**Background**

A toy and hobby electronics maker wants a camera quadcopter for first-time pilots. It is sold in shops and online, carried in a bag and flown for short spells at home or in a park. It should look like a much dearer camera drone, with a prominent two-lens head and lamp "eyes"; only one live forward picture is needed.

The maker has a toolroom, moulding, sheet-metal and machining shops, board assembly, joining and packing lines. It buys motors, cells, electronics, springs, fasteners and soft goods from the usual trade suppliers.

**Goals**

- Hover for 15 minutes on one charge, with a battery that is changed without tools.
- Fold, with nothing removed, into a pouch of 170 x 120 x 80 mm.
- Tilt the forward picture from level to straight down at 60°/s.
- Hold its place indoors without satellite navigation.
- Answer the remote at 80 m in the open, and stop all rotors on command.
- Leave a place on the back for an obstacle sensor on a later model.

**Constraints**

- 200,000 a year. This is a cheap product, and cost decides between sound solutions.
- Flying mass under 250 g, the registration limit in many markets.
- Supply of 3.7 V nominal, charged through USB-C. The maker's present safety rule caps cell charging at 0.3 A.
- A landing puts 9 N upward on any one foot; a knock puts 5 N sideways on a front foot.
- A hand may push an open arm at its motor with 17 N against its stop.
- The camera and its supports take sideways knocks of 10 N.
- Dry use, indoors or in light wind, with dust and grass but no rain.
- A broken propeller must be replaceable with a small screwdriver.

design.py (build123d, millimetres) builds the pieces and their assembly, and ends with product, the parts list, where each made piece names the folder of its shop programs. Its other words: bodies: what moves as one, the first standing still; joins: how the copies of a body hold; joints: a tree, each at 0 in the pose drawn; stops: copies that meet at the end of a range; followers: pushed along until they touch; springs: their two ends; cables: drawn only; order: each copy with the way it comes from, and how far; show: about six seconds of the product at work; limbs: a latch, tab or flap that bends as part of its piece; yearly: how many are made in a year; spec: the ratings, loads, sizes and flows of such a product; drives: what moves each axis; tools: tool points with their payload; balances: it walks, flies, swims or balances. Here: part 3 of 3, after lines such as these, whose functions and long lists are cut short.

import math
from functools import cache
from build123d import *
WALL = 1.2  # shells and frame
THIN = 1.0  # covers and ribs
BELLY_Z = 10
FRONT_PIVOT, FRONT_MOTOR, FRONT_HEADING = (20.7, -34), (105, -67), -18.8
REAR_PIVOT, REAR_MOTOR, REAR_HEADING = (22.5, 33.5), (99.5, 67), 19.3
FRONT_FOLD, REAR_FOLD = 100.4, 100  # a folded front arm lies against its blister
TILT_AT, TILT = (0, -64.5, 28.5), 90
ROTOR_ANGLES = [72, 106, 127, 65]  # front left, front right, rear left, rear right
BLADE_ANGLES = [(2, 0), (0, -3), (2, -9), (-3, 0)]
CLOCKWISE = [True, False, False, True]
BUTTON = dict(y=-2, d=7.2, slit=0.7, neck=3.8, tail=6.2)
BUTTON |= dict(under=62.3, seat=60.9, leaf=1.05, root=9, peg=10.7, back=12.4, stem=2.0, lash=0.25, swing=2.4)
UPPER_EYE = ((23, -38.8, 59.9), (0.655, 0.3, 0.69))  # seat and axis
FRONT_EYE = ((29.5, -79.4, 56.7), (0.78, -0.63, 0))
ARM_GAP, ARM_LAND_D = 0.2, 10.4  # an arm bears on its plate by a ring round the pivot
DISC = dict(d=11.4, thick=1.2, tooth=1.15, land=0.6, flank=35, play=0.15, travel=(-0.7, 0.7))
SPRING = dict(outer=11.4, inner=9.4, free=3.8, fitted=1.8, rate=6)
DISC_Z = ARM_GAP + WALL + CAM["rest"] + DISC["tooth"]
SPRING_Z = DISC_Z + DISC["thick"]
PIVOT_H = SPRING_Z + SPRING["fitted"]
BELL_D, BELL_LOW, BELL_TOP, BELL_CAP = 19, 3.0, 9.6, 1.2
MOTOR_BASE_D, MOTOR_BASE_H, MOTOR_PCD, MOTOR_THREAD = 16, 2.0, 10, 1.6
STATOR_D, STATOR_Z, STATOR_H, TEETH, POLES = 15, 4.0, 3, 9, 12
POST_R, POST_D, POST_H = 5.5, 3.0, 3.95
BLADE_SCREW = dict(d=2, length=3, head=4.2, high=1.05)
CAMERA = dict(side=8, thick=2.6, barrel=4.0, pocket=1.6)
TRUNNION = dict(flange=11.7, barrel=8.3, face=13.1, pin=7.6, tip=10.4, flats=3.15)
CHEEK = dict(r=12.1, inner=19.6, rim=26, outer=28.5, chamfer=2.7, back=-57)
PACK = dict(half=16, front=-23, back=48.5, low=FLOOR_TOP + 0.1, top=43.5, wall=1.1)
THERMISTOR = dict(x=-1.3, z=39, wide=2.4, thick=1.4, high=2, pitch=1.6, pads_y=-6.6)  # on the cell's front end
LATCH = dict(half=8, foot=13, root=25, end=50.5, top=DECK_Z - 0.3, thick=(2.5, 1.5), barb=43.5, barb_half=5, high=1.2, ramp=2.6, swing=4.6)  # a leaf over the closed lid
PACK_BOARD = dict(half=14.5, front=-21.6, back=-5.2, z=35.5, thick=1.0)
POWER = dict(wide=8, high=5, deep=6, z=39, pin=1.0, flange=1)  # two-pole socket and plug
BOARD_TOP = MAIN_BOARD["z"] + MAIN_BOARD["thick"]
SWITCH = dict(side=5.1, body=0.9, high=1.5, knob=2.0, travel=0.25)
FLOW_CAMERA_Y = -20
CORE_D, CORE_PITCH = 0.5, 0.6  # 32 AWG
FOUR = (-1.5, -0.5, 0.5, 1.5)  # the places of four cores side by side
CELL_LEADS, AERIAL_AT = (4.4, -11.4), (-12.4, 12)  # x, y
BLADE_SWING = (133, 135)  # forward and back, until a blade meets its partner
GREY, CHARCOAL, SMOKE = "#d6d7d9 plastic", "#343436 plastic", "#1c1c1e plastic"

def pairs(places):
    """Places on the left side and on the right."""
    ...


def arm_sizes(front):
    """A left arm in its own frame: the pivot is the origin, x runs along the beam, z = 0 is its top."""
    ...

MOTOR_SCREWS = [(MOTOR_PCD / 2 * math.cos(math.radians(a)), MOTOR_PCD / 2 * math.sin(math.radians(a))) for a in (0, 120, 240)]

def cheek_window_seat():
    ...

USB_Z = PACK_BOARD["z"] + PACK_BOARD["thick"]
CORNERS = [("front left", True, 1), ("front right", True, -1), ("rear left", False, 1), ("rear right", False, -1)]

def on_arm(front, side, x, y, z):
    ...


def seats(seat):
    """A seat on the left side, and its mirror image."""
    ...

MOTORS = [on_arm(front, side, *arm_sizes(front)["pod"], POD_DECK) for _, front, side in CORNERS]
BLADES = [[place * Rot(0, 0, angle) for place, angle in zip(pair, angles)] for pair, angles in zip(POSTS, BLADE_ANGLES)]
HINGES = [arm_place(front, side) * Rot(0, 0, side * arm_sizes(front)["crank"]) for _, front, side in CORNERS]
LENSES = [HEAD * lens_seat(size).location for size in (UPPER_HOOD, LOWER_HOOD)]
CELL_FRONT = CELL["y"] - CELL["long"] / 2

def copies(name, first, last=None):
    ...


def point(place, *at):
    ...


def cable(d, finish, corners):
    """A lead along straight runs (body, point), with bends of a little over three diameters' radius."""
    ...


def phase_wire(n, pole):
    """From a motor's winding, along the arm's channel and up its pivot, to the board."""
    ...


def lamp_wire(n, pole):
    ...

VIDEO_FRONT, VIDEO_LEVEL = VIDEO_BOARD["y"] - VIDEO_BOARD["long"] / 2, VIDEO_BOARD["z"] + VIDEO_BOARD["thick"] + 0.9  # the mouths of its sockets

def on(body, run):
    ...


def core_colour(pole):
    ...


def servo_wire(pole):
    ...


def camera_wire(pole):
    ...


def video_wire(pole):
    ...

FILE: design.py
def flow_camera_wire(pole):
    x = pole * CORE_PITCH
    return cable(CORE_D, core_colour(pole), on("frame", [(x, FLOW_CAMERA_Y, BELLY_Z + THIN + CAMERA["thick"]), (x, FLOW_CAMERA_Y, VIDEO_LEVEL), (x, VIDEO_FRONT, VIDEO_LEVEL)]))


def thermistor_wire(pole):
    t = THERMISTOR
    x = t["x"] + pole * t["pitch"]
    return cable(0.4, "black plastic", on("battery", [(x, CELL_FRONT - t["thick"], t["z"]), (x, t["pads_y"], t["z"]), (x, t["pads_y"], USB_Z)]))


def cables():
    cell_z, aerial_y = PACK["low"] + 4.5, VIDEO_FRONT + 24
    poles = ((1, "red rubber"), (-1, "black rubber"))
    return [
        *(phase_wire(n, pole) for n in range(4) for pole in (-1, 0, 1)),
        *(lamp_wire(n, pole) for n in range(2) for pole in (-0.5, 0.5)),
        *(cable(1.4, colour, on("battery", [(side * CELL_LEADS[0], y, z) for y, z in ((CELL_FRONT, cell_z), (CELL_LEADS[1], cell_z), (CELL_LEADS[1], PACK_BOARD["z"]))])) for side, colour in poles),
        *(servo_wire(pole) for pole in (-1, 0, 1)),
        *(wire(pole) for wire in (camera_wire, video_wire, flow_camera_wire) for pole in FOUR),
        *(thermistor_wire(pole) for pole in (-0.5, 0.5)),
        # The two aerials, each a quarter wave long; their far ends are free.
        cable(0.6, "white plastic", on("frame", [(*AERIAL_AT, BOARD_TOP), (*AERIAL_AT, BOARD_TOP + 4), (AERIAL_AT[0], AERIAL_AT[1] - 27, BOARD_TOP + 4)])),
        cable(0.8, "grey plastic", on("frame", [(-10, aerial_y, VIDEO_LEVEL - 0.9), (-10, aerial_y, VIDEO_LEVEL + 2.5), (-10, 38, VIDEO_LEVEL + 2.5), (12, 38, VIDEO_LEVEL + 2.5)])),
    ]


def stowed(n):
    """Rotor and blade angles that lay both blades along their arm."""
    name, front, side = CORNERS[n]
    heading = FRONT_HEADING if front else REAR_HEADING
    inward, splay = heading + 180 if side > 0 else -heading, 10 * side * front
    turn = (inward - ROTOR_ANGLES[n]) % 180 - 90
    first = (inward - ROTOR_ANGLES[n] - turn + 180) % 360 - 180
    return {f"{name} rotor": round(turn), f"{name} blade 1": round(first + splay) - BLADE_ANGLES[n][0], f"{name} blade 2": round(splay - first) - BLADE_ANGLES[n][1]}


def moulded(name, material="ABS", finish=GREY, **more):
    return {name: {"folder": name.lower().replace(" ", "_"), "material": material, "finish": finish, **more}}


def bought(name, finish, material, grams, **more):
    return {"bought": name, "finish": finish, "material": material, "grams": grams, **more}


def thread(male, d, pitch, start, end):
    return {"male": male, "d": d, "pitch": pitch, "from": list(start), "to": list(end)}


def put(names, way=None, travel=12):
    return {"put": names, "from": [round(v, 3) for v in way], "travel": travel} if way else {"put": names}


UP, DOWN, AHEAD, BEHIND = (0, 0, 1), (0, 0, -1), (0, -1, 0), (0, 1, 0)
MOTOR, TILT_SERVO = "brushless outrunner motor 1503, 2750 KV, 3.7 V 3 A, with blade posts", "servo 2 g, plastic gears, 3.7 V, 0.025 N m"
TACT_SWITCH = "tact switch 5.1 x 5.1 x 1.5, surface mount, 50 mA, 2.6 N"
ARMS = [f"{name.capitalize()} arm-1" for name, *_ in CORNERS]
COVERS = [f"{name.capitalize()} {'leg' if front else 'foot'}-1" for name, front, _ in CORNERS]
BLADE_COPIES = [copies("Clockwise blade" if hand else "Anticlockwise blade", 2 * (n // 2) + 1, 2 * (n // 2) + 2) for n, hand in enumerate(CLOCKWISE)]
BATTERY = ["Battery case-1", "Battery lid-1", "Battery latch-1", "Window-4", "Cell-1", "Thermistor-1", "Battery board-1", "Power socket-1", "USB socket-1"]
HINGE_PIECES = ("Detent disc", "Hinge spring", "Hinge cap")
CONNECTORS = [*copies("Three-pole connector", 1, 5), *copies("Two-pole connector", 1, 2), "Four-pole connector-1"]
bodies, joints, stops, drives, followers, springs, arm_groups = {"frame": ["Chassis-1"]}, [], [], [], [], [], []

for n, (name, front, side) in enumerate(CORNERS):
    k, plate, fold = n + 1, "Deck-1" if front else "Chassis-1", FRONT_FOLD if front else REAR_FOLD
    still = [f"Motor base-{k}", *copies("Motor bearing", 2 * n + 1, 2 * k), f"Motor stator-{k}", f"Motor winding-{k}"]
    turning = [f"Motor bell-{k}", f"Motor magnets-{k}", f"Motor shaft-{k}"]
    motor_screws, cover_screws = copies("Motor screw", 3 * n + 1, 3 * k), copies("Small screw", 2 * n + 9, 2 * k + 8)
    bodies[f"{name} arm"] = [ARMS[n], COVERS[n], f"Hinge spring-{k}", f"Hinge cap-{k}", *copies("Small screw", 2 * n + 1, 2 * k), *cover_screws, *motor_screws, *still]
    bodies[f"{name} detent"] = [f"Detent disc-{k}"]
    bodies[f"{name} rotor"] = [*turning, *copies("Blade screw", 2 * n + 1, 2 * k)]
    first = {**stowed(n + 2), f"{CORNERS[n + 2][0]} fold": REAR_FOLD} if front else {}  # a rear arm folds before the front one
    joints.append({"name": f"{name} fold", "type": "hinge", "on": "frame", "moves": f"{name} arm", "at": point(HINGES[n], 0, 0, ARM_GAP + WALL / 2), "axis": [0, 0, side if front else -side],
                   "range": [0, fold], "after": {**stowed(n), **first}, "holds_by": [f"Detent disc-{k}", plate], "lifted": True})
    stops += [{"joint": f"{name} fold", "at": at, "between": [ARMS[n], other]} for at, other in ((0, plate), (fold, "Top shell-1" if front else "Belly-1"))]
    joints.append({"name": f"{name} detent", "type": "slide", "on": f"{name} arm", "moves": f"{name} detent", "at": point(HINGES[n], 0, 0, DISC_Z + DISC["thick"] / 2), "axis": [0, 0, 1], "range": list(DISC["travel"])})
    followers.append({"joint": f"{name} detent", "between": [f"Detent disc-{k}", plate], "toward": -1})
    springs.append({"copy": f"Hinge spring-{k}", "from": [f"{name} detent", point(HINGES[n], 0, 0, SPRING_Z)], "to": [f"{name} arm", point(HINGES[n], 0, 0, PIVOT_H)]})
    joints.append({"name": f"{name} rotor", "type": "hinge", "on": f"{name} arm", "moves": f"{name} rotor", "at": point(MOTORS[n], 0, 0, STATOR_Z), "axis": [0, 0, 1]})
    drives.append({"joint": f"{name} rotor", "by": [f"Motor stator-{k}", f"Motor magnets-{k}"], "rated": 0.006, "peak": 0.009, "speed": 45000})
    for b, blade in enumerate(BLADE_COPIES[n]):
        bodies[f"{name} blade {b + 1}"] = [blade]
        swing = [angle - BLADE_ANGLES[n][b] for angle in ((-BLADE_SWING[0], BLADE_SWING[1]) if CLOCKWISE[n] else (-BLADE_SWING[1], BLADE_SWING[0]))]
        joints.append({"name": f"{name} blade {b + 1}", "type": "hinge", "on": f"{name} rotor", "moves": f"{name} blade {b + 1}", "at": point(BLADES[n][b], 0, 0, POST_H / 2), "axis": [0, 0, 1], "range": swing, "holds_by": "load"})  # spin pulls it straight
        stops += [{"joint": f"{name} blade {b + 1}", "at": at, "between": [blade, BLADE_COPIES[n][1 - b]]} for at in swing]
    arm_groups.append({"group": f"{name} arm", "steps": [put([ARMS[n]]), put(still + turning, UP), put(motor_screws, DOWN), put([COVERS[n]], DOWN), put(cover_screws, DOWN)]})
bodies["camera head"] = ["Camera front-1", "Camera back-1", *copies("Lens ring", 1, 2), *copies("Lens window", 1, 2), "Camera module-1", "Servo case-1", *copies("Small screw", 25, 26)]
bodies["battery"], bodies["plunger"] = BATTERY, ["Switch plunger-1"]
joints.append({"name": "switch", "type": "slide", "on": "frame", "moves": "plunger", "at": [0, BUTTON["y"], BOARD_TOP + 1], "axis": [0, 0, -1], "range": [0, SWITCH["travel"]]})
joints.append({"name": "camera tilt", "type": "hinge", "on": "frame", "moves": "camera head", "at": list(TILT_AT), "axis": [1, 0, 0], "range": [0, TILT]})
joints.append({"name": "battery", "type": "slide", "on": "frame", "moves": "battery", "at": [0, PACK["back"], POWER["z"]], "axis": [0, 1, 0], "range": [0, 72], "comes_out": True,
               "after": {"latch": LATCH["swing"]}, "holds_by": ["Battery latch-1", "Top shell-1"]})
stops += [{"joint": "battery", "at": 0, "between": ["Battery case-1", "Chassis-1"]}, {"joint": "latch", "at": LATCH["swing"], "between": ["latch", "Battery lid-1"]}]
drives.append({"joint": "camera tilt", "by": ["Servo output-1", "Servo case-1"], "rated": 0.008, "peak": 0.025, "speed": 60})
STOW = {joint: angle for n in range(4) for joint, angle in stowed(n).items()}
SPREAD = dict.fromkeys(STOW, 0) | {f"{name} blade {b + 1}": -angle for (name, *_), angles in zip(CORNERS, BLADE_ANGLES) for b, angle in enumerate(angles)}
FOOT_TIPS = [point(on_arm(front, side, *arm_sizes(front)["pod"], -arm_sizes(front)["floor"]), arm_sizes(front)["leg"]["tip"][0], 0, 0) for _, front, side in CORNERS]
eye_axes = [tuple((place * Pos(0, 0, 1)).position - place.position) for place in seats(FRONT_EYE) + seats(UPPER_EYE) + seats(cheek_window_seat())]

product = {
    "name": "Folding camera quadcopter",
    "yearly": 200000,
    "pieces": {
        **{k: v for name in ("Chassis", "Deck", "Belly", "Top shell", "Top panel", "Button", "Nose cap", "Left cheek", "Right cheek", "Battery case", "Battery lid", "Battery latch", "Hinge cap") for k, v in moulded(name).items()},
        **{k: v for copy in ARMS + COVERS for k, v in moulded(copy[:-2]).items()},
        **{k: v for name in ("Camera front", "Camera back", "Trunnion") for k, v in moulded(name, finish=CHARCOAL).items()},
        **{k: v for name in ("Eye", "Window", "Light guide") for k, v in moulded(name, "PC", SMOKE).items()},
        **{k: v for name in ("Clockwise blade", "Anticlockwise blade") for k, v in moulded(name, "PA6", CHARCOAL).items()},
        **moulded("Lens ring", finish="#9a9ca0 plastic"),
        **moulded("Lens window", "acrylic", "#3a3a78 plastic"),
        **moulded("Detent disc", "acetal (POM)", "white plastic"),
        "Main board": {"folder": "main_board", "material": "FR4", "finish": "blue plastic"},
        "Battery board": {"folder": "battery_board", "material": "FR4", "finish": "green plastic"},
        "Motor base": bought(MOTOR, "black anodised", "aluminium", 0.9, threads=[thread(False, MOTOR_THREAD, 0.35, (*at, 0), (*at, MOTOR_BASE_H)) for at in MOTOR_SCREWS]),
        "Motor bearing": bought(MOTOR, "steel", "steel", 0.12),
        "Motor stator": bought(MOTOR, "blackened steel", "silicon steel", 1.7),
        "Motor winding": bought(MOTOR, "#2c2420 paint", "copper", 1.2),
        "Motor bell": bought(MOTOR, "aluminium", "aluminium and steel", 1.8, threads=[thread(False, BLADE_SCREW["d"], 0.4, (*at, BELL_TOP + POST_H), (*at, BELL_TOP)) for at in pairs([(POST_R, 0)])]),
        "Motor magnets": bought(MOTOR, "blackened steel", "NdFeB", 1.3),
        "Motor shaft": bought(MOTOR, "steel", "steel", 0.15),
        "Hinge spring": bought("crest-to-crest wave spring {outer} x {inner}, free length {free}, {rate} N/mm".format(**SPRING), "steel", "stainless spring steel", 0.1),
        "Servo case": bought(TILT_SERVO, "black plastic", "ABS", 2.0),
        "Servo output": bought(TILT_SERVO, "white plastic", "acetal", 0.1),
        "Camera module": bought("CMOS camera module 8 x 8, 3.3 V, with lens and four-core lead", "black plastic", "plastic", 0.4),
        "Video board": bought("Wi-Fi video and optical flow module, two camera inputs, 3.7 V 1.5 W", "green plastic", "FR4", 3.0),
        "Lamp": bought("white LED 3 mm, 3 V 20 mA, with leads", "clear", "epoxy", 0.1),
        "Two-pole connector": bought("Pico-EZmate socket and keyed plug, 2 poles, 3 A", "white plastic", "nylon", 0.05),
        "Three-pole connector": bought("Pico-EZmate socket and keyed plug, 3 poles, 2.5 A", "white plastic", "nylon", 0.06),
        "Four-pole connector": bought("Pico-EZmate socket and keyed plug, 4 poles, 2 A", "white plastic", "nylon", 0.08),
        "Power switch": bought(TACT_SWITCH, "steel", "steel and nylon", 0.05),
        "Switch plunger": bought(TACT_SWITCH, "brass", "brass", 0.01),
        "Barometer foam": bought("self-adhesive foam cap for a pressure sensor", "black foam", "foam", 0.01),
        "Power plug": bought("right-angle battery plug for a board, 2 poles, 15 A, long legs", "black plastic", "nylon and brass", 0.7),
        "Power socket": bought("battery socket for a board, 2 poles, 15 A", "black plastic", "nylon and brass", 0.5),
        "USB socket": bought("USB Type-C receptacle, 6 pins, 5 V 3 A", "steel", "steel", 0.5),
        "Cell": bought("lithium polymer pouch cell 142846, 3.7 V, 1800 mAh, 15 C", "silver foil", "foil pouch, lithium polymer", 36),
        "Thermistor": bought("NTC thermistor bead, 10 k, B 3950, with leads", "black plastic", "epoxy", 0.03),
        "Blade screw": bought("wafer head screw M2 x 3, cross recess, with thread lock", "nickel", "steel", 0.16, threads=[thread(True, BLADE_SCREW["d"], 0.4, (0, 0, 0), (0, 0, -BLADE_SCREW["length"]))]),
        "Motor screw": {"bought": "ISO7045 M1.6x3"},  # with a patch of thread lock
        "Small screw": {"bought": "TAPPING 1.4x4"},
        "Large screw": {"bought": "TAPPING 1.7x5"},
    },
    "bodies": bodies,
    "joins": [
        *([f"Eye-{n}", shell, "glue"] for n, shell in ((1, "Nose cap-1"), (2, "Nose cap-1"), (3, "Top shell-1"), (4, "Top shell-1"))),
        *([f"Window-{n}", shell, "glue"] for n, shell in ((1, "Nose cap-1"), (2, "Left cheek-1"), (3, "Right cheek-1"), (4, "Battery lid-1"))),
        *([f"Lamp-{n}", f"Eye-{n}", "glue"] for n in (1, 2)),
        *([f"Lens ring-{n}", other, "glue"] for n in (1, 2) for other in (f"Lens window-{n}", "Camera front-1")),
        ["Top panel-1", "Top shell-1", "glue"], ["Light guide-1", "Top shell-1", "glue"], ["Button-1", "Top shell-1", "glue"],
        ["Trunnion-1", "Left cheek-1", "glue"], ["Trunnion-2", "Right cheek-1", "glue"],
        ["Camera module-1", "Camera front-1", "glue"], ["Camera module-2", "Belly-1", "glue"],
        *([copy, "Main board-1", "solder"] for copy in [*CONNECTORS, "Power switch-1", "Power plug-1"]),
        ["Barometer foam-1", "Main board-1", "glue"],
        ["Battery latch-1", "Battery lid-1", "weld"], ["Battery lid-1", "Battery case-1", "weld"], ["Cell-1", "Battery case-1", "glue"], ["Thermistor-1", "Cell-1", "glue"],  # ultrasonic welds, and adhesive tape
        ["Power socket-1", "Battery board-1", "solder"], ["USB socket-1", "Battery board-1", "solder"],
    ],
    "joints": joints,
    "stops": stops,
    "drives": drives,
    "limbs": [
        {"name": "latch", "of": "Battery latch-1", "box": [[-LATCH["half"] - 0.5, LATCH["root"] + 0.6, PACK["top"] + 0.2], [LATCH["half"] + 0.5, LATCH["end"] + 1, LATCH["top"] + 2]],
         "at": [0, LATCH["root"] + 0.6, LATCH["top"] - LATCH["thick"][0] / 2], "axis": [-1, 0, 0], "range": [0, LATCH["swing"]]},
        {"name": "button", "of": "Button-1", "box": [[-BUTTON["d"], BUTTON["y"] - BUTTON["d"], BOARD_TOP], [BUTTON["d"], BUTTON["root"] - 0.1, 66]],
         "at": [0, BUTTON["root"] - 0.1, BUTTON["seat"] - BUTTON["leaf"] / 2], "axis": [1, 0, 0], "range": [0, BUTTON["swing"]]},
    ],
    "followers": [*followers, {"joint": "switch", "between": ["Switch plunger-1", "Button-1"], "toward": -1}],
    "springs": springs,
    "balances": True,
    "tools": [{"on": "Camera front-1", "at": point(LENSES[0], 0, 0, 0), "payload_kg": 0}],
    #   VBAT: CELL through the main switch, a MOSFET of 3 milliohms, for the four bridges.
    #   +3V0: the main board's regulator, 3.0 V, 0.1 A, for processor, motor controllers, inertial sensor, barometer and radio.
    #   VAUX: CELL through a second switch, 0.7 A, for video board, servo and lamps.
    #   VBUS: USB-C, 5 V, 0.28 A, fills the cell in seven hours; a thermistor watches it.
    # Each motor: its own controller and bridge of six MOSFETs (5 A), a three-pole connector and three 28 AWG wires through arm and pivot; no brake, no encoder.
    #   It hovers at 5,900 rpm and 1.5 A. On a full cell it reaches 7,600 rpm, 2.5 A and 0.77 N, so the four lift 1.7 times the weight, and 1.4 times at 3.7 V.
    # Servo: a processor pin and VAUX, by three wires through the right trunnion. Front camera: the video board, by four cores beside them.
    # Downward camera: the video board, by four cores. Video board: VAUX and a serial line, by four wires. Lamps: VAUX through a resistor, two wires each.
    # The power button toggles a latch that opens the main switch and shuts the regulator down, with no help from the processor.
    # The remote's stop command holds the motor controllers in reset. Radio and video board each have a wire aerial.
    "cables": cables(),
    "order": [
        put(["Chassis-1"]),
        *arm_groups,
        put(["@rear left arm"], DOWN, 15), put(["@rear right arm"], DOWN, 15), *(put(copies(piece, 3, 4), UP, 30) for piece in HINGE_PIECES), put(copies("Small screw", 5, 8), UP, 30),
        {"group": "left cheek", "steps": [put(["Left cheek-1"]), put(["Window-2"], eye_axes[4])]},
        {"group": "right cheek", "steps": [put(["Right cheek-1"]), put(["Window-3"], eye_axes[5])]},
        *({"group": f"lens {n}", "steps": [put([f"Lens ring-{n}"]), put([f"Lens window-{n}"], BEHIND)]} for n in (1, 2)),
        {"group": "camera", "steps": [
            put(["Camera front-1"]), put(["@lens 1"], AHEAD), put(["@lens 2"], AHEAD), put(["Camera module-1"], BEHIND, 15),
            put(["Servo case-1", "Servo output-1"], BEHIND), put(["Camera back-1"], BEHIND), put(copies("Small screw", 25, 26), BEHIND, 15),
            put(["Trunnion-1"], (1, 0, 0)), put(["Trunnion-2"], (-1, 0, 0)),  # the leads are threaded through the right one before its cheek closes it
            put(["@left cheek"], (1, 0, 0), 15), put(["@right cheek"], (-1, 0, 0), 15)]},
        {"group": "deck", "steps": [
            put(["Deck-1"]), put(["@front left arm"], DOWN, 15), put(["@front right arm"], DOWN, 15), *(put(copies(piece, 1, 2), UP) for piece in HINGE_PIECES), put(copies("Small screw", 1, 4), UP),
            put(["@camera"], DOWN, 20), put(copies("Small screw", 17, 20), DOWN, 40)]},
        put(["@deck"], UP, 50), put(copies("Large screw", 1, 4), UP),
        {"group": "nose", "steps": [
            put(["Nose cap-1"]), put(["Window-1"], AHEAD), *(put([f"Eye-{n + 1}"], eye_axes[n]) for n in (0, 1)),
            *(put([f"Lamp-{n + 1}"], [-v for v in eye_axes[n]], 20) for n in (0, 1))]},
        put(["@nose"], AHEAD, 20), put(copies("Large screw", 13, 14), BEHIND),
        {"group": "board", "steps": [put(["Main board-1"]), put([*CONNECTORS, "Barometer foam-1"], UP), put(["Power switch-1", "Switch plunger-1"], UP), put(["Power plug-1"], DOWN)]},
        put(["@board"], UP, 35), put(copies("Small screw", 21, 24), UP),
        {"group": "top", "steps": [put(["Top shell-1"]), put(["Top panel-1"], UP), put(["Button-1"], DOWN, 40), put(["Light guide-1"], DOWN, 40), *(put([f"Eye-{n + 1}"], eye_axes[n]) for n in (2, 3))]},
        put(["@top"], UP, 50), put(copies("Large screw", 9, 12), DOWN, 45),
        {"group": "belly", "steps": [put(["Belly-1"]), put(["Camera module-2"], UP, 15), put(["Video board-1"], UP), put(copies("Small screw", 27, 28), UP)]},
        put(["@belly"], DOWN, 30), put(copies("Large screw", 5, 8), DOWN, 20),
        {"group": "battery board", "steps": [put(["Battery board-1"]), put(["Power socket-1", "USB socket-1"], UP)]},
        {"group": "lid", "steps": [put(["Battery lid-1"]), put(["Battery latch-1"], UP), put(["Window-4"], UP)]},
        {"group": "battery", "steps": [put(["Battery case-1"]), put(["Cell-1"], UP, 20), put(["@battery board"], UP), put(["Thermistor-1"], UP), put(["@lid"], UP)]},
        put(["@battery"], BEHIND, 75),
        put([blade for pair in BLADE_COPIES for blade in pair], UP), put(copies("Blade screw", 1, 8), UP),
    ],
    "show": [
        {"move": STOW, "seconds": 0.6},
        *({"move": {f"{end} {hand} fold": angle for hand in ("left", "right")}, "seconds": 0.7} for end, angle in (("rear", REAR_FOLD), ("front", FRONT_FOLD), ("front", 0), ("rear", 0))),
        {"move": SPREAD, "seconds": 0.5},
        {"light": True, "seconds": 0.2},
        *({"move": {**{f"{name} rotor": (-1 if hand else 1) * turns * 360 for (name, *_), hand in zip(CORNERS, CLOCKWISE)}, "camera tilt": tilt}, "seconds": 1.4, "steady": True} for turns, tilt in ((4, TILT), (8, 0))),
    ],
    # The loads: a hand that pushes an arm against its stops, a hard landing on one leg with five times the weight, and a sideways knock on a leg, on a cheek and on the head.
    "spec": {"grams": 165, "volts": 3.7, "watts": 19, "run_hours": 0.25, "loads": [
        *({"joint": f"{end} left fold", "newtons": 17} for end in ("front", "rear")),
        {"on": COVERS[0], "newtons": 9, "way": list(UP), "at": FOOT_TIPS[0]},
        {"on": COVERS[2], "newtons": 9, "way": list(UP), "at": FOOT_TIPS[2]},
        {"on": COVERS[1], "newtons": 5, "way": [1, 0, 0], "at": FOOT_TIPS[1]},
        {"on": "Left cheek-1", "newtons": 10, "way": [-1, 0, 0], "at": [CHEEK["outer"], *TILT_AT[1:]]},
        {"on": "Trunnion-1", "newtons": 10, "way": [1, 0, 0], "at": [TRUNNION["face"], *TILT_AT[1:]]}]},
}
